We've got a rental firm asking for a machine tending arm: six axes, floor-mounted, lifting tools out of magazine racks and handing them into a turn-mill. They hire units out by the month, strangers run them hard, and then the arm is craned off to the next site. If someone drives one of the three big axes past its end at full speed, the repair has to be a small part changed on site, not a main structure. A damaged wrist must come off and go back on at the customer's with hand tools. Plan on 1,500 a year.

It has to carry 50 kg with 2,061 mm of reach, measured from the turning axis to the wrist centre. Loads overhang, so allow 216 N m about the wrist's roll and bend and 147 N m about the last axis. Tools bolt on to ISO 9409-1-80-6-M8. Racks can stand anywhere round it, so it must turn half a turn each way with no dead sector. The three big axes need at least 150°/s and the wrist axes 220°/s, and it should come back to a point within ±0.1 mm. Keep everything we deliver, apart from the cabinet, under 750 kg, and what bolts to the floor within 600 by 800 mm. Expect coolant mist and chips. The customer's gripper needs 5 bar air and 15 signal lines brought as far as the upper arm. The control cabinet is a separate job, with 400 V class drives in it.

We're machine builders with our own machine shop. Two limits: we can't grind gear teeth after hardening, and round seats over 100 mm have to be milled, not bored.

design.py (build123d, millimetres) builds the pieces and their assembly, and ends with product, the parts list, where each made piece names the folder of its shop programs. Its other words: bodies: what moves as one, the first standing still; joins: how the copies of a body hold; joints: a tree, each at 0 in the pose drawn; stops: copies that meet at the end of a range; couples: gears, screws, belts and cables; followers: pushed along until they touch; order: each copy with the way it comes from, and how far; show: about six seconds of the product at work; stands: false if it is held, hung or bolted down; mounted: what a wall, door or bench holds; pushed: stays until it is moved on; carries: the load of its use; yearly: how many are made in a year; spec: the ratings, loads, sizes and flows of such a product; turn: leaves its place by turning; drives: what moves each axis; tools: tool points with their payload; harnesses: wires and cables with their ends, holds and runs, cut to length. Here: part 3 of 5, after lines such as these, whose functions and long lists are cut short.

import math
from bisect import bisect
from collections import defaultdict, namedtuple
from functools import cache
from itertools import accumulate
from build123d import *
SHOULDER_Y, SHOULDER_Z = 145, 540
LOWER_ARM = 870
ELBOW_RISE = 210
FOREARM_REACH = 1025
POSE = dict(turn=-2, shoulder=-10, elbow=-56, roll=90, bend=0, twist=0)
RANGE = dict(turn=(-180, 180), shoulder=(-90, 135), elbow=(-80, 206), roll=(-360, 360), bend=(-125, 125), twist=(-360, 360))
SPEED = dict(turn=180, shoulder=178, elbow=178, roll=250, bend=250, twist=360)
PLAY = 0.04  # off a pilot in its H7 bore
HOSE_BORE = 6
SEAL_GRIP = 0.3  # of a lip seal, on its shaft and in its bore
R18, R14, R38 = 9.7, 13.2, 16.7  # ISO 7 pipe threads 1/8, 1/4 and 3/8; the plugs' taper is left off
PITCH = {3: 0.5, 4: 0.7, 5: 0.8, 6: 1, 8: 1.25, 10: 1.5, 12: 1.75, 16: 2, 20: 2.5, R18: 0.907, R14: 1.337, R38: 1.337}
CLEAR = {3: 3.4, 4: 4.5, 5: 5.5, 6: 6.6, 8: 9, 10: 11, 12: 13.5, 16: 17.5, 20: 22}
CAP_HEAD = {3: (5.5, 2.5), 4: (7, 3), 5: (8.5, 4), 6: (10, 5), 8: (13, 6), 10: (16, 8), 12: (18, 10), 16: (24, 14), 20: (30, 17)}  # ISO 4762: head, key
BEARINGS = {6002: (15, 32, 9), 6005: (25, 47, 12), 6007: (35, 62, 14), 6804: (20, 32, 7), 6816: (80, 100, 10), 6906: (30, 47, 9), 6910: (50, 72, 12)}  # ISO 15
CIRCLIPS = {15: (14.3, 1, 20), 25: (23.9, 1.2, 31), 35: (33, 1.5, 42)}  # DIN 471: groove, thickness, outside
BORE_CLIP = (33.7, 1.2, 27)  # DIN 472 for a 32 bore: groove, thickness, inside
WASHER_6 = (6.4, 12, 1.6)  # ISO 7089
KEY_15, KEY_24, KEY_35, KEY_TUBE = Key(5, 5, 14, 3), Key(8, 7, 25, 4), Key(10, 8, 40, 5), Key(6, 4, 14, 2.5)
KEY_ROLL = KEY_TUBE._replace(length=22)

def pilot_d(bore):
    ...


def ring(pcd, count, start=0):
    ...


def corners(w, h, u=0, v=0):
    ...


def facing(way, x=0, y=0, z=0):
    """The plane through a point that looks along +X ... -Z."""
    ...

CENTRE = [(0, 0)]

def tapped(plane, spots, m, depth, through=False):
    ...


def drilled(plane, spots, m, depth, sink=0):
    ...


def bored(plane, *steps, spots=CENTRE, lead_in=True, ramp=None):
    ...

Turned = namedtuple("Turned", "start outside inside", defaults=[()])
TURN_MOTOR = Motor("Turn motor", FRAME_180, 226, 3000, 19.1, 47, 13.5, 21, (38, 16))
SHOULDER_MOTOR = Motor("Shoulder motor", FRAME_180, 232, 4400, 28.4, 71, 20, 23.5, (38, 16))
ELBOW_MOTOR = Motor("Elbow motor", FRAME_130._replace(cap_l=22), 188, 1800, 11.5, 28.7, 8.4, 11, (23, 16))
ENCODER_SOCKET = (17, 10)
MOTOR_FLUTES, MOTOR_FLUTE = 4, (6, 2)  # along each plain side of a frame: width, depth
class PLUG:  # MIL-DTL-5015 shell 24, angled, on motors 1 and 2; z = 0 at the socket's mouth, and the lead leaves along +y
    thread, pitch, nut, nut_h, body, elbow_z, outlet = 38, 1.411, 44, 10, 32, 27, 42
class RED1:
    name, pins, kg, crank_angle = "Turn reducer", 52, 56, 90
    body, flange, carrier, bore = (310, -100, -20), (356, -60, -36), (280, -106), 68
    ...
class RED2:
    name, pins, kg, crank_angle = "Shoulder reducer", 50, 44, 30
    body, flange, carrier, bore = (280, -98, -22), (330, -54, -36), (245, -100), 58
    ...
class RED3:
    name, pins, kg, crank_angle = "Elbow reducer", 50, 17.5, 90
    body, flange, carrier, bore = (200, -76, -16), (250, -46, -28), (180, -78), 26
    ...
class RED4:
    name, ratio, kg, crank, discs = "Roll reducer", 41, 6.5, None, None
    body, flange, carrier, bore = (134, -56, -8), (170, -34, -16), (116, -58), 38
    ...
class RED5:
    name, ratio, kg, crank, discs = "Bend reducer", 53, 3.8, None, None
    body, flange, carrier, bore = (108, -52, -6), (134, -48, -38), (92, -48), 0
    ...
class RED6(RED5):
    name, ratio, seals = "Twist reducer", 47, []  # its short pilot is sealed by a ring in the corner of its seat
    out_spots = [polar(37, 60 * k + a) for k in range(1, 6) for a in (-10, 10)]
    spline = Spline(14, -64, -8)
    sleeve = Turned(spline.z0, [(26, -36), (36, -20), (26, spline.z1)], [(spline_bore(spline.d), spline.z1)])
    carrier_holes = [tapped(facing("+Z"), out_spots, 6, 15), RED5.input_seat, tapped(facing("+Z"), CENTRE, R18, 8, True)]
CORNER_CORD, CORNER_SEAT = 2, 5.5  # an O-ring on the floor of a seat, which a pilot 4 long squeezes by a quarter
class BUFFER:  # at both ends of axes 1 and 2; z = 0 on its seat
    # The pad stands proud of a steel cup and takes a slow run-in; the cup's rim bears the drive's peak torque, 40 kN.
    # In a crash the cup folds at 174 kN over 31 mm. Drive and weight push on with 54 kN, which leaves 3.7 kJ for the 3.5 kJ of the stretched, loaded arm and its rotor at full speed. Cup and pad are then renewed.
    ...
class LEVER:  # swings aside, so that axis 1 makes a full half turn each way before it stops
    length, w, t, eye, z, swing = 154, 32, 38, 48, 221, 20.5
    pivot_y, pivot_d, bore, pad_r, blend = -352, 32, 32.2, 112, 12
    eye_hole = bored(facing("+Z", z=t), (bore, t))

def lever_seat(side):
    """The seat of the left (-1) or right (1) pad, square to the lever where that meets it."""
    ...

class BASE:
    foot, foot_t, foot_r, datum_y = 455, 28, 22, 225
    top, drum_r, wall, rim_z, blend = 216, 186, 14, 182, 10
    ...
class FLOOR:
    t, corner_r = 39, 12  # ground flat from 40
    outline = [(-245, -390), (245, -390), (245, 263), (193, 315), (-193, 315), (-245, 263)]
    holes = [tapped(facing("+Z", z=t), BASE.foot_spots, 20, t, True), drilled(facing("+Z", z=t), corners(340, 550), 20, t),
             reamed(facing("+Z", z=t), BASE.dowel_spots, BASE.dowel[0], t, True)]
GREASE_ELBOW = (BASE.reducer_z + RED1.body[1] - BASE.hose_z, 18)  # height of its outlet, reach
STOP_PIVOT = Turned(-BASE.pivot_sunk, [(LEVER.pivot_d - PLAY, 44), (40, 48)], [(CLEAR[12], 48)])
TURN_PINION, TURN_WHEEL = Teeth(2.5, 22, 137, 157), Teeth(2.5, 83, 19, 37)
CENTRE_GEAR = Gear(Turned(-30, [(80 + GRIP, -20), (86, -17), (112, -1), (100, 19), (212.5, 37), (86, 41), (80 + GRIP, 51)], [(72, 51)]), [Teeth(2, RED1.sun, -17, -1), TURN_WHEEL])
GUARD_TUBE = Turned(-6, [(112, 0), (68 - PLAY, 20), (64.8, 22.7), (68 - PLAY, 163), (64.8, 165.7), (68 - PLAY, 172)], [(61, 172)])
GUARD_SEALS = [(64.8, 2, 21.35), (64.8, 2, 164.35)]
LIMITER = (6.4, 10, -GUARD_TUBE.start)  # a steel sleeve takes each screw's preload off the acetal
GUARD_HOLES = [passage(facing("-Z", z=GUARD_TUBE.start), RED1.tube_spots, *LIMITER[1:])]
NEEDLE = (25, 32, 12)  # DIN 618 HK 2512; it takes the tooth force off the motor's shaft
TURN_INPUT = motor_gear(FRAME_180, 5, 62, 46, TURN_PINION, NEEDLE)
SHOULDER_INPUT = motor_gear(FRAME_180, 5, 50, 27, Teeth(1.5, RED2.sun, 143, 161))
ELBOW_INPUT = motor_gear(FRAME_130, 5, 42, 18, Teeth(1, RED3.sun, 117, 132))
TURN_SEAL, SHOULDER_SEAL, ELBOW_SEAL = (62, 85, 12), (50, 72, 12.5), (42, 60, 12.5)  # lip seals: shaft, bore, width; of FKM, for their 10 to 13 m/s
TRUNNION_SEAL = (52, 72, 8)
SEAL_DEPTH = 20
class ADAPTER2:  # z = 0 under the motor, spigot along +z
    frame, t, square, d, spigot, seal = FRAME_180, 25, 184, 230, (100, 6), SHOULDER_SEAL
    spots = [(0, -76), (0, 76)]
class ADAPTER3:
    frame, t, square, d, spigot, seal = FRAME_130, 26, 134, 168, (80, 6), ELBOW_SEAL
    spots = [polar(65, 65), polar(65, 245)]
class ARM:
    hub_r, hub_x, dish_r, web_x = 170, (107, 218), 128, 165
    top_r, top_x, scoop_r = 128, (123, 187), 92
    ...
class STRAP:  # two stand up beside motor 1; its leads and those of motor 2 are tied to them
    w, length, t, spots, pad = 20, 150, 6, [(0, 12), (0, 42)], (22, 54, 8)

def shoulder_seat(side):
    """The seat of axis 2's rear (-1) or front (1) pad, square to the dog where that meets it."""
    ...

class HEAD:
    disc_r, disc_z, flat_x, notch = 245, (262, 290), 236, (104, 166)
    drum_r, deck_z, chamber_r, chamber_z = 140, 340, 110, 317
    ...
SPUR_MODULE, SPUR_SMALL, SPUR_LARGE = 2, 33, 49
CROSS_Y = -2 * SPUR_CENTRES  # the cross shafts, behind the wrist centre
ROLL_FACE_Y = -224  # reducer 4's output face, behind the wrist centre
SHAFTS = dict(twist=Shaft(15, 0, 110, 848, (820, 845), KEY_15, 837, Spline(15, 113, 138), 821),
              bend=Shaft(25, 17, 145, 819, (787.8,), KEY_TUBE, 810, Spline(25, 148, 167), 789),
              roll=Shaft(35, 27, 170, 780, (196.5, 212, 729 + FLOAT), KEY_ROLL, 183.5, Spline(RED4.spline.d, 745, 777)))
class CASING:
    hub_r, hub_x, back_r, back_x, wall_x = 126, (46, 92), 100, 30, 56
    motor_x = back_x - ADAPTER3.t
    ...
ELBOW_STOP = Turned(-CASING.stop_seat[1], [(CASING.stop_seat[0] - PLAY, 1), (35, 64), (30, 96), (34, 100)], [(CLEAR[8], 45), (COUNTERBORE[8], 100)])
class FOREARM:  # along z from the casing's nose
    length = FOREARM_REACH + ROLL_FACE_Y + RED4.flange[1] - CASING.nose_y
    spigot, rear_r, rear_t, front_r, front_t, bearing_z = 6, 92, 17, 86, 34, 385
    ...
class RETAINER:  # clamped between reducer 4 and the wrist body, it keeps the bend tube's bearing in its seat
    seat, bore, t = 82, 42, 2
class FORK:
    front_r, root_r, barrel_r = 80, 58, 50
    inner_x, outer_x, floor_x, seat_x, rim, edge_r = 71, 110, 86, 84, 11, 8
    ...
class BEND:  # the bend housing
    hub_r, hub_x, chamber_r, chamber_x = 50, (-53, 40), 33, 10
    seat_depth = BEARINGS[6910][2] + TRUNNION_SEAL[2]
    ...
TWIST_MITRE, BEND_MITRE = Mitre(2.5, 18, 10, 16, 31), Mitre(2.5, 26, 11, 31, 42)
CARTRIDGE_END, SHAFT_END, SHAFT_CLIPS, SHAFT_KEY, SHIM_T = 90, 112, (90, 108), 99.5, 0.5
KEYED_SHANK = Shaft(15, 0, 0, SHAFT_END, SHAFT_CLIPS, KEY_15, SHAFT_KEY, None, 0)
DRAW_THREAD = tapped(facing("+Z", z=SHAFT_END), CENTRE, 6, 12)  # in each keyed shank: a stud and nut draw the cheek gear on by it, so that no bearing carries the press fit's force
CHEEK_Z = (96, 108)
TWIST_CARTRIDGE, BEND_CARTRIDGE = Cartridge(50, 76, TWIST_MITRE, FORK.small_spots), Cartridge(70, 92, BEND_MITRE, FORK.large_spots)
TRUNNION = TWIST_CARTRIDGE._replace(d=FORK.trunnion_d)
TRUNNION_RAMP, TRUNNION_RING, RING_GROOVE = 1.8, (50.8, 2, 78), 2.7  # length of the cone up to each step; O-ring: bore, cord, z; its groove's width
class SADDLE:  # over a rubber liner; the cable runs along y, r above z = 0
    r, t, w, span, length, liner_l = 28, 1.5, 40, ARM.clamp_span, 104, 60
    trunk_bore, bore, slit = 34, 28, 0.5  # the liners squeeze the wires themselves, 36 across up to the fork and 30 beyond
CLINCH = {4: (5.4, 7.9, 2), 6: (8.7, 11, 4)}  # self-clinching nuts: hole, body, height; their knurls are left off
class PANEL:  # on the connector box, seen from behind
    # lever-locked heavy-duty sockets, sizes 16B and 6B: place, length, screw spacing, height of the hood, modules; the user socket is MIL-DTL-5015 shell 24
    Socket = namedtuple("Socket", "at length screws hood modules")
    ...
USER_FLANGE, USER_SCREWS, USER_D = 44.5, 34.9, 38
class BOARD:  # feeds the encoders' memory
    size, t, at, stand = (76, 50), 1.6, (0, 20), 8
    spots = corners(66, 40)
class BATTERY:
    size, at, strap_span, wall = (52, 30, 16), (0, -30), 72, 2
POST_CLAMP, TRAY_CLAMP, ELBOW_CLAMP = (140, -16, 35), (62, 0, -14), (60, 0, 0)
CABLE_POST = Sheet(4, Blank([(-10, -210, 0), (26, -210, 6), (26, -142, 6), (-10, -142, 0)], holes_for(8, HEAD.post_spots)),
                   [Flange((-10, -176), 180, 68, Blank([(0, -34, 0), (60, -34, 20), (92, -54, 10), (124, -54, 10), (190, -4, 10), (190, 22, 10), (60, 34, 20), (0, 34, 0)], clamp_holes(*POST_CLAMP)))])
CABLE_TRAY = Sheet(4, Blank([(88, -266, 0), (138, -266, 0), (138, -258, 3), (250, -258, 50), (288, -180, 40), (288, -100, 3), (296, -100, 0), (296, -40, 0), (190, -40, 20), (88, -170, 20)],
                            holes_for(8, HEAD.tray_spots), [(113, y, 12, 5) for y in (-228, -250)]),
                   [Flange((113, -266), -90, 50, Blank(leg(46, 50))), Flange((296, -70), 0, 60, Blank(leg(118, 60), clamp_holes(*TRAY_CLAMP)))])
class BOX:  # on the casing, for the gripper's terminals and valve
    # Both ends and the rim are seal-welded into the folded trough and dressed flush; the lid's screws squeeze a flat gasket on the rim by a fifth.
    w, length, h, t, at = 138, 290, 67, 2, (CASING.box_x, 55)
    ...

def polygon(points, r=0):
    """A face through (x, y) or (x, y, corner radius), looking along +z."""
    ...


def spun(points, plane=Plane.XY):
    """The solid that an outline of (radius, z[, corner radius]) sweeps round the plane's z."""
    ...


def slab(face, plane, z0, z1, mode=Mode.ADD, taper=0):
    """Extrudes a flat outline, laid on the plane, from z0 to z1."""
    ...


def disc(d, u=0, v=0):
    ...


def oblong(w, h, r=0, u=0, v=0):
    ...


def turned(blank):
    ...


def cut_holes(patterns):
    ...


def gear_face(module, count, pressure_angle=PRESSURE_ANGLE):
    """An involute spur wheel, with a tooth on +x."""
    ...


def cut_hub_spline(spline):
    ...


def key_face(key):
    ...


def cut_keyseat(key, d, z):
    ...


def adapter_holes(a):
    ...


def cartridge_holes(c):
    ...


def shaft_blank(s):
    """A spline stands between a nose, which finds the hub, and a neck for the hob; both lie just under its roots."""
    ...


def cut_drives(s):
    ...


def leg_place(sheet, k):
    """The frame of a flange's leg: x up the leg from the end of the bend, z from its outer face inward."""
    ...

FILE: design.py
def shim(c):
    with BuildPart() as part:
        with BuildSketch():
            Circle(c.flange / 2)
            Circle(c.d / 2 + 0.25, mode=Mode.SUBTRACT)
            with Locations(*c.spots):
                Circle(CLEAR[5] / 2, mode=Mode.SUBTRACT)
        extrude(amount=SHIM_T)
    return part.part


def make_twist_shim():
    return shim(TRUNNION)  # it serves the two slimmer cartridges too, where the screws centre it


def make_bend_shim():
    return shim(BEND_CARTRIDGE)


def make_bearing_retainer():
    with BuildPart() as part:
        with BuildSketch():
            Circle(RETAINER.seat / 2 - 0.3)
            Circle(RETAINER.bore / 2, mode=Mode.SUBTRACT)
        extrude(amount=RETAINER.t)
    return part.part


def make_battery_board():
    with BuildPart() as part:
        with BuildSketch():
            Rectangle(*BOARD.size)
            with Locations(*BOARD.spots):
                Circle(1.6, mode=Mode.SUBTRACT)
        extrude(amount=BOARD.t)
    return part.part


def motor_section(f):
    """The frame's section: a square whose corners are cleared for the flange screws."""
    half, step = f.square / 2, f.square / 2 - f.notch
    quarter = [(half, step - 4), (half - 4, step), (step, step), (step, half - 4), (step - 4, half)]
    return polygon([tuple(Vector(p).rotate(Axis.Z, 90 * k))[:2] for k in range(4) for p in quarter])


def motor_stations(m):
    """z of the frame's rear end and of the brake's; places of the power socket's and the encoder socket's mouths."""
    f = m.frame
    brake = f.cap_l - m.length
    return brake + f.brake_l, brake, (f.square / 2 + m.socket[1], 0, brake + f.brake_l + 24), (f.cap / 2 + ENCODER_SOCKET[1], 0, brake - f.cap_l / 2)


def make_motor_stator(m):
    f, (rear, _, socket, _) = m.frame, motor_stations(m)
    with BuildPart() as part:
        slab(oblong(f.square, f.square, f.flange), Plane.XY, -f.flange, 0)
        slab(motor_section(f), Plane.XY, rear, -f.flange)
        pitch = (f.square - 2 * f.notch) / (MOTOR_FLUTES + 1)
        for angle in (0, 90, 180):
            for k in range(MOTOR_FLUTES):
                flute = oblong(MOTOR_FLUTE[0], 2 * MOTOR_FLUTE[1], 0, (k - (MOTOR_FLUTES - 1) / 2) * pitch, f.square / 2)
                slab(Rot(Z=angle) * flute, Plane.XY, rear, -f.flange, Mode.SUBTRACT)
        add(turned(Turned(-1, [(pilot_d(f.pilot), f.pilot_h)])))
        d, h = m.socket
        slab(oblong(d + 7, d + 7, 4), facing("+X", *socket), -h - 1, 4 - h)
        slab(disc(d), facing("+X", *socket), -h, 0)
        slab(disc(f.square * 0.55), Plane.XY, rear + 12, -f.flange - 6, Mode.SUBTRACT)
        slab(disc(f.shaft + 0.1), Plane.XY, rear, f.pilot_h, Mode.SUBTRACT)
        cut_holes([drilled(Plane.XY, ring(f.pcd, 4, 45), f.screw, f.flange)])
    return part.part


def rotor_thread(m):
    return tapped(facing("+Z", z=m.frame.shaft_l), CENTRE, m.frame.draw_screw, 28)


def make_motor_rotor(m):
    f, (rear, brake, _, _) = m.frame, motor_stations(m)
    disc_z = brake + f.brake_l / 2
    with BuildPart() as part:
        add(turned(Turned(brake - 12, [(f.cap - 30, brake - 10), (12, brake), (f.shaft, disc_z - 3), (f.square * 0.6, disc_z + 3), (f.shaft, rear + 12.1),
                                       (f.square * 0.55 - 1, -f.flange - 6.1), (f.shaft, f.shaft_l)])))
        cut_keyseat(f.key, f.shaft, f.key_z)
        cut_holes([rotor_thread(m)])
    return part.part


def make_motor_brake(m):
    f, (rear, brake, _, _) = m.frame, motor_stations(m)
    disc_z = brake + f.brake_l / 2
    with BuildPart() as part:
        slab(motor_section(f), Plane.XY, brake, rear)
        chamfer(part.faces().filter_by(Axis.Z).edges(), 1)
        slab(disc(f.square * 0.6 + 2), Plane.XY, disc_z - 3.3, disc_z + 3.3, Mode.SUBTRACT)
        slab(disc(f.shaft + 1), Plane.XY, brake, rear, Mode.SUBTRACT)
    return part.part


def make_motor_encoder(m):
    f, (_, brake, _, socket) = m.frame, motor_stations(m)
    with BuildPart() as part:
        add(spun([(0, brake), (f.cap / 2, brake), (f.cap / 2 - 2, -m.length, 4), (0, -m.length)]))
        slab(disc(ENCODER_SOCKET[0]), facing("+X", *socket), -ENCODER_SOCKET[1] - 5, 0)
        slab(disc(f.cap - 14), Plane.XY, 4 - m.length, brake, Mode.SUBTRACT)
    return part.part


def make_motor_plug():
    with BuildPart() as part:
        add(spun([(0, 0), (PLUG.thread / 2, 0), (PLUG.thread / 2, -PLUG.nut_h), (PLUG.nut / 2, -PLUG.nut_h, 1), (PLUG.nut / 2, PLUG.nut_h, 1), (PLUG.body / 2, PLUG.nut_h),
                  (PLUG.body / 2, PLUG.elbow_z + PLUG.body / 2, 8), (0, PLUG.elbow_z + PLUG.body / 2)]))
        add(facing("+Y", z=PLUG.elbow_z).location * turned(Turned(0, [(PLUG.body - 6, PLUG.outlet - 16), (PLUG.body - 2, PLUG.outlet)])))
    return part.part


def cut_seal_grooves(seals, d):
    for bore, cord, z in seals:
        if 0 < d - bore < 2 * cord:
            slab(disc(d + 1) - disc(bore), Plane.XY, z - cord / 2 - 0.5, z + cord / 2 + 0.5, Mode.SUBTRACT)


def make_reducer_case(r):
    (d, z0, z1), (flange_d, f0, f1) = r.body, r.flange
    with BuildPart() as part:
        add(turned(Turned(z0, [(pilot_d(d), f0), (flange_d, f1), (pilot_d(d), z1)], [(r.carrier[0] + 0.1, z0 + 10), (r.carrier[0] + 6.1, z1 - 10), (r.carrier[0] + 0.1, z1)])))
        cut_seal_grooves(r.seals, d)
        cut_holes(r.case_holes)
    return part.part


def crank_spots(r):
    return ring(r.crank.module * (r.crank.count + r.sun), 3, r.crank_angle)


def make_reducer_carrier(r):
    (d, z0), (_, c0, c1) = r.carrier, r.body
    with BuildPart() as part:
        add(turned(Turned(z0, [(d - PLAY, c0 + 10.05), (d + 6, c1 - 10.05), (pilot_d(d), 0)], [(r.bore, 0)] * bool(r.bore))))
        cut_seal_grooves(r.seals, d)
        cut_holes(r.carrier_holes)
        if r.crank:
            cut_holes([bored(Plane.XY, (r.crank.module * (r.crank.count + 2) + 3, 1 - r.crank.z0), (d / 10 + 0.1, -z0 - 8), spots=crank_spots(r))])
        else:
            slab(disc(r.cam[0] + 0.1), Plane.XY, r.cam[1] - 0.05, r.cam[2] + 0.05, Mode.SUBTRACT)
        if r is RED5:
            add(turned(Turned(-1, [(pilot_d(r.spigot[0]), r.spigot[1])])))
        if r.discs:
            slab(disc(d + 10) - disc(r.discs[0] - 0.5), Plane.XY, r.discs[1] - 0.2, r.discs[2] + 0.2, Mode.SUBTRACT)
    return part.part


def make_reducer_discs(r):
    """The two cycloid discs in their ring of pins, lobes left off."""
    (bore, z0, z1), d = r.discs, r.carrier[0] + 6.1
    with BuildPart() as part:
        slab(disc(d) - disc(bore), Plane.XY, z0, z1)
        slab(disc(d - 16), Plane.XY, (z0 + z1) / 2 - 1, (z0 + z1) / 2 + 1, Mode.SUBTRACT)
    return part.part


def make_reducer_crank(r):
    with BuildPart() as part:
        slab(gear_face(r.crank.module, r.crank.count), Plane.XY, r.crank.z0, r.crank.z1)
        slab(disc(r.carrier[0] / 10), Plane.XY, r.carrier[1] + 8.1, r.crank.z0)
    return part.part


def make_reducer_input(r):
    with BuildPart() as part:
        if r is RED5:  # a stub shaft like those of the mitre gears; z from the wrist centre
            add(turned(Turned(FORK.face5_x + 8, [(26, FORK.face5_x - r.cam[2]), (r.cam[0], FORK.face5_x - r.cam[1]), (26, FORK.seat_x), *shaft_blank(KEYED_SHANK).outside])))
            cut_drives(KEYED_SHANK)
        else:
            add(turned(r.sleeve))
            cut_hub_spline(r.spline)
    return part.part


def make_bearing_ring(number, outer, sealed=False):
    bore, d, width = BEARINGS[number]
    split = bore + 0.32 * (d - bore)
    with BuildPart() as part:
        with BuildSketch():
            Circle((d if outer else split) / 2)
            Circle((split + 0.5 if outer else bore) / 2, mode=Mode.SUBTRACT)
        extrude(amount=width)
        if bore > 15 or sealed:
            with Locations((0, 0, width / 2)):
                Torus(0.28 * bore + 0.22 * d, (d - bore) / 8 + 0.03 * outer, mode=Mode.SUBTRACT if outer else Mode.ADD)
    return part.part


def make_screw(m, length):
    head, key = CAP_HEAD[m]
    with BuildPart() as part:
        add(spun([(0, -length), (m / 2 - 0.5, -length), (m / 2, 0.5 - length), (m / 2, 0), (head / 2, 0), (head / 2, 0.9 * m), (head / 2 - 0.1 * m, m), (0, m)]))
        slab(polygon(ring(key / math.cos(math.pi / 6), 6)), Plane.XY, 0.45 * m, m, Mode.SUBTRACT)
    return part.part


def make_ring(bore, d, h):
    with BuildPart() as part:
        slab(disc(d) - disc(bore) if bore else disc(d), Plane.XY, 0, h)
    return part.part


def make_key(key):
    with BuildPart() as part:
        slab(key_face(key), facing("+X"), 0, key.h)
    return part.part


def make_circlip(d):
    groove, thick, outside = CIRCLIPS[d]
    with BuildPart() as part:
        slab(disc(outside) - disc(groove) - oblong(outside, 2, 0, -outside / 2), Plane.XY, 0, thick)
    return part.part


def make_bore_circlip():
    groove, thick, inside = BORE_CLIP
    with BuildPart() as part:
        slab(disc(groove) - disc(inside) - oblong(groove, 6, 0, -groove / 2), Plane.XY, 0, thick)
    return part.part


def make_o_ring(bore, cord):
    with BuildPart() as part:
        Torus((bore + cord) / 2, cord / 2)
    return part.part


def make_lip_seal(shaft_d, d, w):
    r, out = (shaft_d - SEAL_GRIP) / 2, (d + SEAL_GRIP) / 2
    with BuildPart() as part:
        add(spun([(r + 1, 0), (out, 0), (out, w), (out - 2.5, w), (out - 2.5, 2.5), (r + 3, 2.5), (r + 2.5, w - 2), (r, w - 3), (r, w - 4)]))
    return part.part


def make_grease_plug(d):
    with BuildPart() as part:
        add(turned(Turned(-5 if d == R18 else -9, [(d, 2)])))
        slab(polygon(ring(0.58 * d, 6)), Plane.XY, -2, 2, Mode.SUBTRACT)
    return part.part


def make_breather():
    with BuildPart() as part:
        add(turned(Turned(-9, [(R38, 0), (14, 12)])))
        slab(polygon(ring(22, 6)), Plane.XY, 0, 7)
    return part.part


def make_needle_bearing():
    bore, d, width = NEEDLE
    with BuildPart() as part:
        add(turned(Turned(0, [(d, width)], [(bore + PLAY, width)])))
    return part.part


def make_stop_pad():
    p = BUFFER
    with BuildPart() as part:
        add(spun([(0, -p.stud_l), (p.stud / 2, -p.stud_l), (p.stud / 2, 0), (p.pad_d / 2, 0), (p.pad_d / 2, p.pad_h, 2), (0, p.pad_h)]))
    return part.part


def make_clinch_nut(m):
    hole, body, h = CLINCH[m]
    with BuildPart() as part:
        add(spun([(m / 2, -0.9), (hole / 2, -0.9), (hole / 2, 0), (body / 2, 0), (body / 2, h), (m / 2, h)]))
    return part.part


def make_liner(bore):
    s, across = SADDLE, facing("-Y", z=SADDLE.r)
    arch = lambda r: (disc(2 * r) + oblong(2 * r, s.r, 0, 0, -s.r / 2) - oblong(2 * r, 10, 0, 0, -s.r - 5) - disc(bore)).face()
    with BuildPart() as part:
        slab(arch(s.r), across, -s.liner_l / 2, s.liner_l / 2)
        for start in (-s.liner_l / 2, s.w / 2):
            slab(arch(s.r + 2), across, start, start + (s.liner_l - s.w) / 2)
        slab(oblong(s.slit, s.liner_l), Plane.XY, 0, s.r, Mode.SUBTRACT)
    return part.part


def make_heavy_socket(s):
    """A bulkhead housing with the frame for its modules and two locking levers."""
    with BuildPart() as part:
        slab(oblong(43, s.length, 4), Plane.XY, 0, 4)
        slab(oblong(43, s.length - 20, 4), Plane.XY, 4, 28)
        for side in (-1, 1):
            slab(oblong(52, 10, 3, 0, side * (s.length / 2 - 17)), Plane.XY, 14, 28)
        slab(oblong(PANEL.module[0], s.modules * PANEL.module[1]), Plane.XY, 0, 28, Mode.SUBTRACT)
        cut_holes([drilled(facing("+Z", z=4), corners(*s.screws), 4, 4)])
    return part.part


def make_socket_module():
    """Its contacts and clips are left off."""
    w, pitch = PANEL.module
    with BuildPart() as part:
        slab(oblong(w, pitch - 0.2, 1), Plane.XY, *PANEL.module_z)
    return part.part


def make_heavy_hood(s):
    """The hood of the cabinet's cable, with its gland pointing down and back."""
    half, slant = s.length / 2 - 10, 0.42 * s.hood
    with BuildPart() as part:
        slab(polygon([(-half, 0, 0), (half, 0, 0), (half, s.hood, s.hood * 0.6), (slant - half, s.hood, 5), (-half, s.hood - slant, 5)]), Plane.YZ, -21.5, 21.5)
        fillet(part.faces().filter_by(Axis.X).edges().filter_by_position(Axis.Z, 1, s.hood + 1), 4)
        gland = Plane((0, slant / 2 - half, s.hood - slant / 2), x_dir=(1, 0, 0), z_dir=(0, -1, 1))
        slab(polygon(ring(s.hood / 2, 6, 30)), gland, -1, s.hood / 6)
        slab(disc(s.hood * 0.4), gland, 0, s.hood / 2.5)
    return part.part


def make_user_socket(capped):
    with BuildPart() as part:
        slab(oblong(USER_FLANGE, USER_FLANGE, 4), Plane.XY, 0, 3)
        add(turned(Turned(-14, [(36, 1), (USER_D, 10), (USER_D + 3, 24)] if capped else [(36, 1), (USER_D, 24)])))
        cut_holes([drilled(facing("+Z", z=3), corners(USER_SCREWS, USER_SCREWS), 4, 3)])
    return part.part


def make_air_union():
    with BuildPart() as part:
        add(turned(Turned(-20, [(16, 0), (18, 22)], [(HOSE_BORE, 22)])))
        slab(polygon(ring(25, 6)) - disc(HOSE_BORE), Plane.XY, 0, 8)
    return part.part


def make_bulkhead_port(thread):
    with BuildPart() as part:
        add(make_air_union())
        slab(polygon(ring(25, 6)) - disc(HOSE_BORE), Plane.XY, 8, 22)
        slab(disc(thread), Plane.XY, 10, 22, Mode.SUBTRACT)
    return part.part


def make_grease_elbow():
    """z = 0 on the reducer; the hose leaves along +y."""
    h, reach = GREASE_ELBOW
    with BuildPart() as part:
        add(turned(Turned(-7, [(R18, 0), (13, h + 7)])))
        slab(disc(12), facing("+Y", z=h), 0, reach)
        slab(disc(HOSE_BORE), Plane.XY, -7, h + 4, Mode.SUBTRACT)
        slab(disc(HOSE_BORE - 1), facing("+Y", z=h), 0, reach, Mode.SUBTRACT)
    return part.part


def make_hose_stem():
    with BuildPart() as part:
        add(turned(Turned(-9, [(R38, 0), (15, 18)], [(HOSE_BORE, 18)])))
        slab(polygon(ring(22, 6)) - disc(HOSE_BORE), Plane.XY, 0, 7)
    return part.part


def make_silencer():
    with BuildPart() as part:
        add(spun([(5, -9), (R38 / 2, -9), (R38 / 2, 5), (7, 22, 2), (0, 22), (0, 19), (5, 19)]))
        slab(polygon(ring(22, 6)) - disc(R38), Plane.XY, 0, 5)
    return part.part


def make_union_nut():
    with BuildPart() as part:
        slab(polygon(ring(25, 6)) - disc(16), Plane.XY, 0, 5)
    return part.part


def make_cable_gland():
    with BuildPart() as part:
        add(spun([(0, -8), (10, -8), (10, 0), (11.5, 0), (11.5, 24, 5), (0, 24)]))
        slab(polygon(ring(27.7, 6)), Plane.XY, 0, 5)
    return part.part


def make_gland_nut():
    with BuildPart() as part:
        slab(polygon(ring(27.7, 6)) - disc(20), Plane.XY, 0, 4)
    return part.part


def make_blind_plug():
    with BuildPart() as part:
        add(spun([(0, -BOX.t - 3), (4, -BOX.t - 3), (5.2, -BOX.t), (4.5, -BOX.t), (4.5, 0), (6, 0), (6, 1.5, 1), (0, 1.5)]))
    return part.part


def foot_threads(spots, at):
    return tapped(facing("-Z"), [(u - at[0], at[1] - v) for u, v in spots], 4, 10)


STRIP_THREADS, VALVE_THREADS = foot_threads(BOX.strip_spots, BOX.strip_at), foot_threads(BOX.valve_spots, BOX.valve_at)
BATTERY_THREADS = tapped(facing("-Z"), ring(BATTERY.strap_span, 2), 4, 7, True)


def make_terminal_strip():
    w, length, h = BOX.strip
    with BuildPart() as part:
        slab(polygon([(-w / 2, 0), (w / 2, 0), (w / 2, h - 8), (w / 4, h), (-w / 4, h), (-w / 2, h - 8)]), Plane.XZ, -length / 2, length / 2)
        with Locations((0, 0, h)), GridLocations(0, 5, 1, 24):
            Hole(1.5, 4)
        cut_holes([STRIP_THREADS])
    return part.part

def make_valve():
    w, length, h = BOX.valve
    with BuildPart() as part:
        slab(oblong(w, length, 2), Plane.XY, 0, h - 12)
        for side in (-1, 1):
            slab(oblong(w - 10, 0.4 * length, 2, 0, side * 0.3 * length), Plane.XY, h - 12, h)
        cut_holes([VALVE_THREADS])
    return part.part


def make_battery():
    w, depth, h = BATTERY.size
    with BuildPart() as part:
        slab(oblong(w, depth, 5), Plane.XY, BATTERY.wall, BATTERY.wall + h)
    return part.part


def make_pack_clip():
    (w, depth, _), wall = BATTERY.size, BATTERY.wall
    with BuildPart() as part:
        slab(oblong(w + 2 * wall, depth + 2 * wall, 5 + wall), Plane.XY, 0, 9)
        slab(oblong(BATTERY.strap_span + 10, 12, 4), Plane.XY, 0, 7)
        add(make_battery(), mode=Mode.SUBTRACT)
        cut_holes([BATTERY_THREADS])
    return part.part


def make_dowel(d, length):
    with BuildPart() as part:
        slab(disc(d), Plane.XY, 0, length)
        chamfer(part.edges().filter_by(GeomType.CIRCLE), d / 10)
    return part.part


# ================================================================ where every copy stands, in the order of assembly
# Grease passes through each reducer. Axis 1: connector plate to the breather on the motor's tower; the deck's plug drains the tower. Axes 2 and 3: motor side to the arm's hubs. Axis 4: casing to forearm, and on to the wrist's neck.
# Axes 5 and 6: from the wrist body and the bend housing to the two covers and the flange, one outlet open at a time.
# Screws are set with thread locker; it and the conical spring washers of the reducers' screws are left off
# Liquid sealant closes the plugs and the flat joints of the grease spaces (carriers, adapters, plate, forearm, cartridges, covers); it and the grease are left off
def on(way, x=0, y=0, z=0):
    return facing(way, x, y, z).location


AT_BASE = Pos(Z=FLOOR.t)
AT_HEAD = AT_BASE * Rot(Z=POSE["turn"])
AT_SHOULDER = AT_HEAD * Pos(0, SHOULDER_Y, SHOULDER_Z)
AT_ARM = AT_SHOULDER * Rot(X=-POSE["shoulder"])
AT_ARM_TOP = AT_ARM * Pos(Z=LOWER_ARM)
AT_ELBOW = AT_ARM_TOP * Rot(X=POSE["elbow"])
AT_ROLL = AT_ELBOW * Pos(Z=ELBOW_RISE)
AT_WRIST = AT_ROLL * Pos(Y=FOREARM_REACH) * Rot(Y=POSE["roll"])
AT_BEND = AT_WRIST * Rot(X=POSE["bend"])
AT_FLANGE = AT_BEND * Rot(Y=POSE["twist"]) * on("+Y", y=BEND.face6_y)
FLIP = Rot(X=180)
BLUE, BLACK, DARK, PALE, STEEL, ZINC = "#1c46b4 paint", "#141414 paint", "#35322e paint", "#ddd6c6 paint", "steel", "zinc steel"
YELLOW_ZINC = "#8f7f55 zinc steel"

places, pieces, bodies = defaultdict(list), {}, {"base": []}
joins, joints, couples, drives, order = [], [], [], [], []
benches = [order]


def point(frame, *local):
    return [round(v, 3) for v in (frame * Pos(*local)).position]


def direction(frame, local=(0, 0, 1)):
    return [round(v, 6) for v in ((frame * Pos(*local)).position - frame.position).normalized()]


def made(name, material, finish):
    pieces[name] = {"folder": name.lower().replace(" ", "_"), "material": material, "finish": finish}
    return name


def bought(name, what, holes=(), **more):
    threads = [{"male": False, "d": h.steps[0][0], "pitch": PITCH[h.steps[0][0]], "from": point(h.plane.location, u, v, 0), "to": point(h.plane.location, u, v, -h.steps[0][1])}
               for h in holes if h.kind == "tap" for u, v in h.spots]
    pieces[name] = {"bought": what, **({"threads": threads} if threads else {}), **more}
    return name


def stand(piece, body, place):
    """Gives one more copy its place and its body."""
    places[piece].append(place)
    bodies.setdefault(body, []).append(name := f"{piece}-{len(places[piece])}")
    return name


def step(names, frame, way=1, travel=60, **more):
    benches[-1].append({"put": names, "from": direction(frame, way if isinstance(way, tuple) else (0, 0, way)), "travel": travel, **more})


def put(piece, body, place, way=1, travel=60, **more):
    """One copy that comes along its own z (way 1 or -1) or along another of its directions."""
    step([name := stand(piece, body, place)], place, way, travel, **more)
    return name


def dog_leg(name, frame, *moves):
    """One copy that comes by several straight moves, given from its place outward."""
    benches[-1].append({"put": [name], "path": [[round(v, 3) for v in (frame * Pos(*move)).position - frame.position] for move in moves]})


def from_the_side(names, frame, spots, lift):
    for name, (u, v) in zip(names, spots):
        dog_leg(name, frame, (0, 0, lift), (2 * u, 2 * v, 0))


def bench(name):
    """Starts a sub-assembly."""
    benches[-1].append({"group": name, "steps": []})
    benches.append(benches[-1][-1]["steps"])


def bring(frame, way=1, travel=150):
    """Ends the sub-assembly and fits it."""
    benches.pop()
    step(["@" + benches[-1][-1]["group"]], frame, way, travel)


def screws(m, length, body, frame, spots=CENTRE, finish="blackened steel", sideways=False):
    piece = bought(f"{'Painted screw' if finish == BLUE else 'Screw'} M{m}x{length}", f"ISO4762 M{m}x{length}", finish=finish)
    names = [stand(piece, body, frame * Pos(u, v)) for u, v in spots]
    if sideways:
        from_the_side(names, frame, spots, length + 2)
    else:
        step(names, frame, 1, length + 5)
    return names


def screws_in(holes, m, length, body, frame, finish="blackened steel"):
    """Screws in a pattern of clearance holes, their heads in the counterbores."""
    return screws(m, length, body, frame * holes.plane.location * Pos(Z=-holes.steps[0][1] * (len(holes.steps) > 1)), holes.spots, finish)


def bearing(number, inner_body, outer_body, place, way=1, travel=40, shaft=None, housing=None, sealed=False):
    """A ball bearing; it is open, so that the grease passes it, unless it is sealed."""
    bore, d, width = BEARINGS[number]
    number = f"{number}-2RS" if sealed else number
    what, grams = (f"ball bearing {number} {bore} x {d} x {width}", (d * d - bore * bore) * width / 460) if bore > 15 or sealed else (f"BEARING {number}", 0)
    more = dict(material="bearing steel 100Cr6", finish=STEEL, grams=round(grams)) if grams else {}
    rings = [stand(bought(f"Bearing {number} {side}", what, **more), body, place) for side, body in (("inner", inner_body), ("outer", outer_body))]
    step(rings, place, way, travel)
    joins.extend([ring_, seat, "press"] for ring_, seat in zip(rings, (shaft, housing)) if seat)
    return rings


def key(size, d, body, frame, z, way=1):
    piece = bought("Roll wheel key" if size is KEY_ROLL else f"Key {size.w}x{size.h}", f"parallel key DIN 6885 {size.w}x{size.h}x{size.length}", material="steel C45", finish=STEEL)
    dog_leg(stand(piece, body, frame * Pos(d / 2 - size.sunk, 0, z)), frame, (size.sunk + 1, 0, 0), (0, 0, 80 * way))


def circlip(d, body, frame, z, holder, way=1, travel=30):
    name = put(bought(f"Circlip {d}", f"circlip DIN 471 {d}", material="spring steel", finish="blackened steel", flexible=True), body, frame * Pos(Z=z), way, travel)
    joins.append([name, holder, "snap"])


def o_rings(seals, body, frame, way):
    for bore, cord, z in seals:
        put(bought(f"O-ring {round(bore)}", f"ORING {bore}x{cord}", material="rubber NBR"), body, frame * Pos(Z=z), way, 200)


def corner_seal(d, body, mouth):
    """The O-ring in a seat that runs from its mouth along +z."""
    bore = d - 2 * CORNER_CORD
    put(bought(f"O-ring {bore}", f"ORING {bore}x{CORNER_CORD}", material="rubber NBR"), body, mouth * Pos(Z=CORNER_SEAT - 0.375 * CORNER_CORD), -1, 20)


def lip_seal(size, body, place, way, housing):
    piece, rubber = ("Trunnion seal", "NBR") if size is TRUNNION_SEAL else (f"Lip seal {size[0]}", "FKM")
    name = put(bought(piece, "rotary shaft seal {}x{}x{} {}".format(*size, rubber), material=f"rubber {rubber}", finish="black rubber"), body, place, way, 30)
    joins.append([name, housing, "press"])


def grease_plug(holes, body, frame):
    d = holes.steps[0][0]
    size = {R18: "1/8", R14: "1/4", R38: "3/8"}[d]
    thread = {"male": True, "d": d, "pitch": PITCH[d], "from": [0, 0, 2], "to": [0, 0, -5 if d == R18 else -9]}
    put(bought(f"Grease plug {round(d)}", f"taper plug DIN 906 R{size}", material="steel C45", finish=ZINC, threads=[thread]), body, frame * holes.plane.location * Pos(*holes.spots[0]), 1, 15)


def buffer(body, seat):
    """A crush cup, held to its seat by the stud of the pad inside it; gives the pad."""
    p = BUFFER
    thread = {"male": True, "d": p.stud, "pitch": PITCH[p.stud], "from": [0, 0, 0], "to": [0, 0, -p.stud_l]}
    pad = bought("Stop pad", f"cellular polyurethane buffer {p.pad_d} x {p.pad_h} on a steel plate with M{p.stud} stud", material="TPU", finish="black rubber", threads=[thread])
    bench(f"buffer {len(places[pad]) + 1}")
    put(made("Crush cup", "structural steel S355", "blackened steel"), body, seat)
    name = put(pad, body, seat * Pos(Z=p.floor), 1, p.cup_h + p.stud_l)
    bring(seat, 1, p.stud_l)
    return name


def fitting(name, what, *threads):
    listed = [{"male": male, "d": d, "pitch": {**PITCH, 16: 1, 20: 1.5}[d], "from": [0, 0, z0], "to": [0, 0, z1]} for male, d, z0, z1 in threads]
    return bought(name, what, material="brass C360", finish="chrome", threads=listed)


def clinch_nuts(m, body, frame, spots, sheet):
    step(names := [stand(bought(f"Clinch nut M{m}", f"CLINCH M{m}"), body, frame * Pos(u, v)) for u, v, *_ in spots], frame, 1, 6)
    joins.extend([name, sheet, "press"] for name in names)


def flipped(spots):
    return [(u, -v) for u, v, *_ in spots]


def hinge(name, parent, frame, way=1, moves=None, **more):
    joints.append({"name": name, "type": "hinge", "on": parent, "moves": moves or name, "at": point(frame), "axis": direction(frame, (0, 0, way)), **more})


def axis(name, parent, moves, frame, way=1):
    hinge(name, parent, frame, way, moves, range=[end - POSE[name] for end in RANGE[name]])


def couple(follows, drive, ratio, follower, driver, **more):
    couples.append({"follows": follows, "drive": drive, "ratio": ratio, "between": [follower, driver], **more})


def meshed(angle, count, toward, other):
    """The angle of a wheel with other teeth that lies toward a direction from one with count teeth that stands at angle."""
    return toward + 180 + 180 / other - (angle - toward) * count / other


def gear(name):
    return made(name, "case-hardening steel 16MnCr5", STEEL)


def servo(m, joint, body, frame, spin, pinion, pinion_gear, draw_length, screw_length, ratio, way=1, efficiency=0.8, **more):
    """A motor with its keyed pinion, built on the bench and screwed on."""
    f, rotor, turning = m.frame, f"{joint} rotor", frame * Rot(Z=spin)
    what = f"AC servo motor 400 V {m.watts} W, {m.rated} N m rated, {m.peak} N m peak, 4500 rpm at most, with oil seal, 24 V brake and absolute encoder"
    part = lambda name, share, finish, holes=(): bought(f"{m.name} {name}", what, holes, material="steel C45", finish=finish, grams=round(m.kg * share * 1000))
    bench(f"{joint} motor")
    unit = [stand(part("stator", 0.57, BLACK), body, frame), stand(part("rotor", 0.25, STEEL, [rotor_thread(m)]), rotor, turning),
            stand(part("brake", 0.15, BLACK), body, frame), stand(part("encoder", 0.03, "black plastic"), body, frame)]
    if m.socket[0] == PLUG.thread:
        x, y, z = motor_stations(m)[2]
        pieces[f"{m.name} stator"]["threads"] = [{"male": True, "d": PLUG.thread, "pitch": PLUG.pitch, "from": [x - PLUG.nut_h - 1, y, z], "to": [x, y, z]}]
    step(unit, frame)
    key(f.key, f.shaft, rotor, turning, f.key_z)
    wheel = put(gear(pinion), rotor, turning)
    screws(f.draw_screw, draw_length, rotor, turning * Pos(Z=pinion_gear.teeth[0].z1))
    bring(frame, -1, pinion_gear.blank.outside[-1][1] + 20)
    screws(f.screw, screw_length, body, frame * Pos(Z=-f.flange) * FLIP, ring(f.pcd, 4, 45))
    hinge(rotor, body, frame, way)
    drives.append({"joint": joint, "by": unit[:2], "rated": round(m.rated * ratio * efficiency), "peak": round(m.peak * ratio * efficiency), "speed": SPEED[joint], "brake": True, **more})
    motors[joint] = (m, frame, unit[0], unit[3])
    return wheel


def reducer(r, joint, case_body, case_frame, carrier_body, carrier_frame, way=1, sun_angle=0, input_at=None):
    """Opens a bench with the reducer and its O-rings; gives the copy that the drive meshes with or is keyed to."""
    what = f"cycloidal reducer {r.flange[0]} mm with main bearings, " + (f"{r.pins} pins" if r.crank else f"{r.ratio}:1") + ", with grease port" * (r in (RED1, RED6))
    part = lambda name, share, finish=STEEL, holes=(): bought(f"{r.name} {name}", what, holes, material="bearing steel 100Cr6", finish=finish, grams=round(r.kg * share * 1000))
    bench(r.name.lower())
    unit = [stand(part("case", 0.23, BLUE, r.case_holes), case_body, case_frame), stand(part("carrier", 0.54 if r.discs else 0.71, STEEL, r.carrier_holes), carrier_body, carrier_frame)]
    if r.discs:
        unit.append(stand(part("discs", 0.17), case_body, case_frame))
    if r.crank:
        for k, spot in enumerate(crank_spots(r)):
            crank = f"{joint} crank {k + 1}"
            place = carrier_frame * Pos(*spot) * Rot(Z=meshed(sun_angle, r.sun, r.crank_angle + 120 * k, r.crank.count))
            unit.append(stand(part("crank", 0.02), crank, place))
            hinge(crank, carrier_body, place, way)
            couple(crank, joint, *((r.pins, unit[-1], unit[2]) if r is RED3 else (-r.pins, unit[-1], unit[1])), unit=True)
    else:
        unit.append(stand(part("input", 0.06, STEEL, [DRAW_THREAD] * (r is RED5)), *input_at))
        couple(input_at[0], joint, -r.ratio, unit[-1], unit[1], unit=True)
    step(unit, case_frame)
    for seal in r.seals:
        o_rings([seal], *((case_body, case_frame, -1) if seal[0] > r.carrier[0] else (carrier_body, carrier_frame, 1)))
    return unit[-3 if r.crank else -1]


def motor_adapter(name, a, body, frame, finish):
    plate = put(made(name, "steel C45", finish), body, frame, -1)
    screws_in(adapter_holes(a)[0], 6, 30, body, frame)
    lip_seal(a.seal, body, frame * Pos(Z=SEAL_DEPTH - a.seal[2]), -1, plate)


def bracket(name, sheet, body, frame, face, clamp, way):
    """A bracket with the nuts for a saddle on the inner face of a leg; gives the saddle's frame."""
    bench(name.lower())
    piece = put(made(name, "structural steel S355", DARK), body, frame)
    seat = face * Pos(*clamp[:2], sheet.t) * Rot(Z=clamp[2])
    clinch_nuts(6, body, seat * Pos(Z=-sheet.t) * FLIP, ring(SADDLE.span, 2), piece)
    bring(frame, way, 20)
    return seat


motors = {}

# ---------------------------------------------------------------- base and axis 1
put(made("Base", "ductile iron", BLUE), "base", AT_BASE)
RED1_CASE, RED1_OUT = AT_BASE * Pos(Z=BASE.reducer_z), AT_HEAD * Pos(Z=BASE.reducer_z)
axis("turn", "base", "head", RED1_CASE)
turn_crank = reducer(RED1, "turn", "base", RED1_CASE, "head", RED1_OUT)
bring(RED1_CASE)
screws_in(RED1.case_holes[0], 12, 45, "base", RED1_CASE, BLUE)
AT_INLET1 = RED1_CASE * RED1.case_holes[1].plane.location
grease_elbow = put(fitting("Grease elbow", "swivel elbow R1/8 to 8 mm push-in", (True, R18, 0, -7)), "base", AT_INLET1, 1, 9)
bench("centre gear")
centre_gear = put(gear("Centre gear"), "centre gear", RED1_OUT)
bearing(6816, "centre gear", "head", RED1_OUT * Pos(Z=CENTRE_GEAR.blank.start), -1, shaft=centre_gear)
bearing(6816, "centre gear", "head", AT_HEAD * Pos(Z=HEAD.chamber_z), shaft=centre_gear)
bring(RED1_OUT)
hinge("centre gear", "head", RED1_OUT)
couple("centre gear", "turn crank 1", -RED1.crank.count / RED1.sun, centre_gear, turn_crank)
head = put(made("Turning head", "ductile iron", BLUE), "head", AT_HEAD, 1, 120)
screws_in(RED1.carrier_holes[0], 12, 110, "head", RED1_OUT)
AT_TUBE = RED1_OUT * Pos(Z=RED1.carrier[1])
bench("guard tube")
put(made("Guard tube", "acetal (POM)", "black plastic"), "head", AT_TUBE)
limiter = bought("Limiter", "spacer sleeve {} x {} x {}".format(*LIMITER), material="steel C45", finish=ZINC)
step([stand(limiter, "head", AT_TUBE * Pos(*spot, GUARD_TUBE.start)) for spot in RED1.tube_spots], AT_TUBE, -1, 10)
o_rings(GUARD_SEALS, "head", AT_TUBE, 1)
bring(AT_TUBE, -1, 350)
UNDER_TUBE = AT_TUBE * GUARD_HOLES[0].plane.location
step([stand(bought("Washer M6", "ISO7089 M6"), "head", UNDER_TUBE * Pos(*spot)) for spot in RED1.tube_spots], UNDER_TUBE, 1, 10)
screws(6, 16, "head", UNDER_TUBE * Pos(Z=WASHER_6[2]), RED1.tube_spots)
AT_MOTOR1 = AT_HEAD * Pos(*HEAD.motor_xy, HEAD.motor_z) * Rot(Z=HEAD.motor_angle + 90) * FLIP
needle = bought("Needle bearing", "drawn cup needle bearing HK 2512 {} x {} x {}".format(*NEEDLE), material="bearing steel 100Cr6", finish=STEEL, grams=20)
joins.append([put(needle, "head", AT_HEAD * HEAD.holes["needle"].plane.location * Pos(Z=-NEEDLE[2]), 1, 180), head, "press"])
lip_seal(TURN_SEAL, "head", AT_MOTOR1 * Pos(Z=SEAL_DEPTH - TURN_SEAL[2]), -1, head)
TURN_RATIO = TURN_WHEEL.count / TURN_PINION.count * RED1.crank.count / RED1.sun * RED1.pins
pinion = servo(TURN_MOTOR, "turn", "head", AT_MOTOR1, HEAD.motor_angle + 90 - meshed(0, TURN_WHEEL.count, HEAD.motor_angle, TURN_PINION.count), "Turn input gear", TURN_INPUT, 120, 35, TURN_RATIO, -1)
couple("turn rotor", "centre gear", -TURN_WHEEL.count / TURN_PINION.count, pinion, centre_gear)
lever_pads = {side: buffer("base", AT_BASE * lever_seat(side).location) for side in (1, -1)}
AT_PIVOT = AT_BASE * Pos(0, LEVER.pivot_y, BASE.top)
put(made("Stop washer", "brass C360", "brass"), "base", AT_PIVOT, 1, 20)
lever = put(made("Stop lever", "alloy steel 42CrMo4", ZINC), "stop lever", AT_PIVOT * Pos(Z=LEVER.z - BASE.top), (0, -1, 0), 200)
put(made("Stop pivot", "steel C45", ZINC), "base", AT_PIVOT)
screws(12, 100, "base", AT_PIVOT * Pos(Z=STOP_PIVOT.outside[-1][1]))
hinge("stop lever", "base", AT_PIVOT, range=[-LEVER.swing, LEVER.swing])
stops = [{"joint": "stop lever", "at": -side * LEVER.swing, "between": [lever, pad]} for side, pad in lever_pads.items()]
AT_BOSSES = AT_HEAD * Pos(Z=HEAD.boss_z)
seats = {"base": ("base", AT_BASE * BASE.holes["clamp"].plane.location)}
seats["post"] = "head", bracket("Cable post", CABLE_POST, "head", AT_BOSSES, AT_BOSSES * leg_place(CABLE_POST, 0), POST_CLAMP, 1)
seats["tray"] = "head", bracket("Cable tray", CABLE_TRAY, "head", AT_BOSSES, AT_BOSSES * leg_place(CABLE_TRAY, 1), TRAY_CLAMP, 1)
screws(8, 16, "head", AT_BOSSES * Pos(Z=CABLE_TRAY.t), HEAD.tray_spots + HEAD.post_spots)
AT_STRAP, AT_SIDE = (AT_HEAD * HEAD.holes[name].plane.location for name in ("strap", "side"))
for frame in (AT_STRAP, AT_SIDE):
    put(made("Lead strap", "structural steel S355", YELLOW_ZINC), "head", frame)
    screws(5, 16, "head", frame * Pos(Z=STRAP.t), STRAP.spots, ZINC)

# ---------------------------------------------------------------- axis 2
MAIN_RATIO = 1 + RED2.pins * RED2.crank.count / RED2.sun
RED2_CASE, RED2_OUT = AT_SHOULDER * on("+X", ARM.face2_x), AT_ARM * on("+X", ARM.face2_x)
axis("shoulder", "head", "arm", RED2_CASE, -1)
crank = reducer(RED2, "shoulder", "head", RED2_CASE, "arm", RED2_OUT, -1)
bring(RED2_CASE)
screws_in(RED2.case_holes[0], 12, 40, "head", RED2_CASE, BLUE)
AT_ADAPTER2 = AT_SHOULDER * on("+X", HEAD.motor2_x)
motor_adapter("Shoulder adapter", ADAPTER2, "head", AT_ADAPTER2, "blackened steel")
pinion = servo(SHOULDER_MOTOR, "shoulder", "head", AT_ADAPTER2 * Rot(Z=-90), 90 - POSE["shoulder"], "Shoulder input gear", SHOULDER_INPUT, 130, 65, MAIN_RATIO, -1)
couple("shoulder rotor", "shoulder crank 1", -MAIN_RATIO / RED2.pins, pinion, crank, planet=True)
for side in (-1, 1):
    buffer("head", AT_HEAD * shoulder_seat(side).location)
for port in ("drain1", "inlet2"):
    grease_plug(HEAD.holes[port], "head", AT_HEAD)
breather = fitting("Breather", "breather plug R3/8 with relief valve, 0.1 bar", (True, R38, 0, -9))
put(breather, "head", AT_HEAD * HEAD.tower_side.location * Pos(0, HEAD.outlet_z), 1, 12)
put(made("Lower arm", "ductile iron", BLUE), "arm", AT_ARM, (1, 0, 0), 120)
screws_in(ARM.holes["large2"], 16, 60, "arm", AT_ARM, BLUE)
screws_in(ARM.holes["small2"], 10, 55, "arm", AT_ARM, BLUE)

# ---------------------------------------------------------------- axis 3
RED3_CASE, RED3_OUT = AT_ELBOW * on("+X", ARM.face3_x), AT_ARM_TOP * on("+X", ARM.face3_x)
axis("elbow", "arm", "upper arm", RED3_CASE)
bench("upper arm")
put(made("Elbow casing", "aluminium A356", BLUE), "upper arm", AT_ELBOW)
crank = reducer(RED3, "elbow", "upper arm", RED3_CASE, "arm", RED3_OUT)
bring(RED3_CASE)
screws_in(RED3.case_holes[0], 10, 40, "upper arm", RED3_CASE, BLUE)
AT_ADAPTER3 = AT_ELBOW * on("+X", CASING.motor_x)
motor_adapter("Elbow adapter", ADAPTER3, "upper arm", AT_ADAPTER3, "blackened steel")
pinion = servo(ELBOW_MOTOR, "elbow", "upper arm", AT_ADAPTER3, -POSE["elbow"], "Elbow input gear", ELBOW_INPUT, 110, 55, MAIN_RATIO)
couple("elbow rotor", "elbow crank 1", -MAIN_RATIO / RED3.pins, pinion, crank, planet=True)
AT_STOP = AT_ELBOW * on("+X", CASING.stop_x, *CASING.stop_yz)
bench("elbow stop")
put(made("Elbow stop", "structural steel S355", ZINC), "upper arm", AT_STOP)
put(bought("Stop sleeve", "polyurethane buffer ring 46 x 30 x 32", material="TPU", finish="black rubber"), "upper arm", AT_STOP)
bring(AT_STOP)
screws(8, 120, "upper arm", AT_STOP * Pos(Z=ELBOW_STOP.inside[0][1]))

# ---------------------------------------------------------------- forearm and roll tube
ALONG = AT_ROLL * on("+Y")  # z runs up the forearm
ROLLED = ALONG * Rot(Z=POSE["roll"])
AT_FOREARM = ALONG * Pos(Z=CASING.nose_y)
put(made("Forearm", "aluminium A356", BLUE), "upper arm", AT_FOREARM)
screws(8, 35, "upper arm", AT_FOREARM * Pos(Z=FOREARM.rear_t), CASING.nose_spots, BLUE, True)
ROLL, TUBE, CORE = SHAFTS["roll"], SHAFTS["bend"], SHAFTS["twist"]
bench("roll tube")
roll_tube = put(made("Roll tube", "alloy steel 42CrMo4", STEEL), "roll tube", ROLLED)
circlip(35, "roll tube", ROLLED, ROLL.clips[1], roll_tube, -1, 50)
bearing(6007, "roll tube", "upper arm", ALONG * Pos(Z=CASING.floor_y), -1)
circlip(35, "roll tube", ROLLED, ROLL.clips[0], roll_tube, -1)
key(ROLL.key, 35, "roll tube", ROLLED, ROLL.key_z, -1)
wheels = {"roll": put(gear("Roll wheel"), "roll tube", ROLLED, -1)}
joins.append([wheels["roll"], roll_tube, "press"])
bring(ALONG, -1, 700)
bearing(6007, "roll tube", "upper arm", AT_FOREARM * Pos(Z=FOREARM.bearing_z), 1, 80)
circlip(35, "roll tube", ROLLED, ROLL.clips[2], roll_tube, 1, 60)

# ---------------------------------------------------------------- wrist, with reducer 4 and the two inner shafts
RED4_CASE, RED4_AT = (frame * Pos(Z=FOREARM_REACH + ROLL_FACE_Y) for frame in (ALONG, ROLLED))
axis("roll", "upper arm", "wrist", RED4_AT)
hinge("roll tube", "upper arm", ALONG * Pos(Z=CASING.floor_y))
reducer(RED4, "roll", "upper arm", RED4_CASE, "wrist", RED4_AT, input_at=("roll tube", RED4_AT))
AT_APEX = AT_WRIST * on("-Y", y=CROSS_Y)
bench("inner shafts")
bend_tube = put(made("Bend tube", "alloy steel 42CrMo4", STEEL), "bend tube", ROLLED)
circlip(25, "bend tube", ROLLED, TUBE.clips[0], bend_tube, 1, 40)
# This bearing and the one in the mitre gear part the forearm's grease from the wrist's.
bearing(6005, "bend tube", "wrist", RED4_AT * Pos(Z=-BEARINGS[6005][2]), shaft=bend_tube, sealed=True)
put(made("Bearing retainer", "mild steel S235", STEEL), "wrist", RED4_AT, 1, 40)
key(TUBE.key, 25, "bend tube", ROLLED, TUBE.key_z)
twist_shaft = put(made("Twist shaft", "alloy steel 42CrMo4", STEEL), "twist shaft", ROLLED, 1, 760)
circlip(15, "twist shaft", ROLLED, CORE.clips[0], twist_shaft)
bend_mitre = put(gear("Bend mitre gear"), "bend tube", AT_APEX, -1)
bearing(6002, "twist shaft", "bend tube", AT_APEX * Pos(Z=BEND_MITRE.front), -1, shaft=twist_shaft, housing=bend_mitre, sealed=True)
key(CORE.key, 15, "twist shaft", ROLLED, CORE.key_z)
twist_mitre = put(gear("Twist mitre gear"), "twist shaft", AT_APEX, -1)
joins += [[bend_mitre, bend_tube, "press"], [twist_mitre, twist_shaft, "press"]]
circlip(15, "twist shaft", ROLLED, CORE.clips[-1], twist_shaft)
bring(ALONG, 1, 760)
hinge("bend tube", "wrist", RED4_AT)
hinge("twist shaft", "wrist", AT_APEX * Pos(Z=BEND_MITRE.front), -1)
put(made("Wrist body", "aluminium A356", BLUE), "wrist", AT_WRIST, (0, 1, 0), 80)
screws_in(RED4.carrier_holes[0], 8, 65, "wrist", RED4_AT)
for port in ("drain4", "inlet5"):
    grease_plug(FORK.holes[port], "wrist", AT_WRIST)
RIGHT, LEFT = AT_WRIST * on("+X"), AT_WRIST * on("-X")
axis("bend", "wrist", "bend housing", RIGHT)
bench("bend housing")
bend_housing = put(made("Bend housing", "aluminium A356", BLUE), "bend housing", AT_BEND)
bearing(6910, "wrist", "bend housing", LEFT * Pos(Z=-BEND.hub_x[0] - BEND.seat_depth), housing=bend_housing)
lip_seal(TRUNNION_SEAL, "bend housing", LEFT * Pos(Z=-BEND.hub_x[0]) * FLIP, -1, bend_housing)
grease_plug(BEND.holes["inlet6"], "bend housing", AT_BEND)
bring(AT_WRIST, (0, 1, 0))


def cartridge(kind, c, body, holder, frame, spin, wheel=True):
    """A mitre shaft in its two bearings, shimmed and screwed into a bore; gives the shaft and the spur gear on it."""
    turning = frame * Rot(Z=spin)
    bench(f"{body} cartridge")
    sleeve = put(gear("Trunnion") if c is TRUNNION else made(f"{kind} cartridge", "aluminium 7075-T6", "aluminium"), holder, frame)
    put(made(f"{kind} shim", "stainless steel 304", "stainless steel"), holder, frame * Pos(Z=FORK.seat_x), -1)
    if c is TRUNNION:
        o_rings([TRUNNION_RING], holder, frame, -1)
    near = bearing(6002, body, holder, frame * Pos(Z=c.mitre.back), -1, housing=sleeve)
    mitre = put(gear(f"{kind} mitre shaft" if wheel else "Twist input shaft"), body, turning, -1, 100)
    joins.append([near[0], mitre, "press"])
    bearing(6002, body, holder, frame * Pos(Z=CARTRIDGE_END - BEARINGS[6002][2]), shaft=mitre, housing=sleeve)
    circlip(15, body, turning, SHAFT_CLIPS[0], mitre)
    if wheel:
        key(KEY_15, 15, body, turning, SHAFT_KEY)
    bring(frame, 1, 110)
    screws_in(cartridge_holes(c)[0], 5, 16, holder, frame)
    hinge(body, holder, frame * Pos(Z=c.mitre.back))
    return mitre, wheel and cheek_gear(body, turning, mitre)


def cheek_gear(body, turning, holder):
    wheel = put(gear("Cheek gear"), body, turning, 1, 30)
    joins.append([wheel, holder, "press"])  # oiled and drawn on by the thread in the shaft's end; a two-jaw puller takes it off by its rim
    circlip(15, body, turning, SHAFT_CLIPS[1], holder)
    return wheel


def idler(body, side, spin):
    frame = side * Pos(FORK.idler_y, 0)
    pin = put(made("Idler pin", "steel C45", STEEL), "wrist", frame)
    bench(body)
    wheel = put(gear("Idler"), body, frame * Rot(Z=spin))
    rings = bearing(6002, "wrist", body, frame * Pos(Z=CHEEK_Z[0]), -1, housing=wheel)
    clip = bought("Bore circlip", "circlip DIN 472 32", material="spring steel", finish="blackened steel", flexible=True)
    joins.append([put(clip, body, frame * Pos(Z=CHEEK_Z[0] - BORE_CLIP[1]), -1, 10), wheel, "snap"])
    bring(frame, 1, 30)
    joins.append([rings[0], pin, "press"])
    top = CHEEK_Z[0] + BEARINGS[6002][2]
    put(bought("Idler washer", "washer ISO 7093 6.4 x 18 x 1.6", material="steel C45", finish=ZINC), "wrist", frame * Pos(Z=top), 1, 15)
    screws(6, 35, "wrist", frame * Pos(Z=top + 1.6))
    hinge(body, "wrist", frame * Pos(Z=CHEEK_Z[0]))
    return wheel


def train_angles(mitre):
    """Angles of a cheek's cross shaft, idler and gear on axis 5, all in mesh."""
    middle = meshed(180 / mitre.count, SPUR_SMALL, 0, SPUR_LARGE)
    return 180 / mitre.count, middle, meshed(middle, SPUR_LARGE, 0, SPUR_SMALL)


SPUR_RATIO = SPUR_LARGE / SPUR_SMALL
cross, middle, last = train_angles(BEND_MITRE)
RED5_CASE = AT_WRIST * on("-X", FORK.face5_x)
stub = reducer(RED5, "bend", "wrist", RED5_CASE, "bend housing", AT_BEND * on("-X", FORK.face5_x), input_at=("bend input", RIGHT * Rot(Z=last)))
circlip(15, "bend input", RIGHT * Rot(Z=last), SHAFT_CLIPS[0], stub)
key(KEY_15, 15, "bend input", RIGHT * Rot(Z=last), SHAFT_KEY)
bring(RIGHT, 1, 90)
hinge("bend input", "wrist", RIGHT * Pos(Z=FORK.seat_x))
screws(6, 20, "wrist", RED5_CASE * Pos(Z=RED5.flange[1]) * FLIP, RED5.case_spots)
screws_in(RED5.carrier_holes[0], 8, 50, "bend housing", AT_BEND * on("-X", FORK.face5_x))
outer = cheek_gear("bend input", RIGHT * Rot(Z=last), stub)
mitre, inner = cartridge("Bend", BEND_CARTRIDGE, "bend cross shaft", "wrist", RIGHT * Pos(CROSS_Y, 0), cross)
between = idler("bend idler", RIGHT, middle)
couple("bend idler", "bend input", -1 / SPUR_RATIO, between, outer)
couple("bend cross shaft", "bend idler", -SPUR_RATIO, inner, between)
couple("bend tube", "bend cross shaft", 1, bend_mitre, mitre)
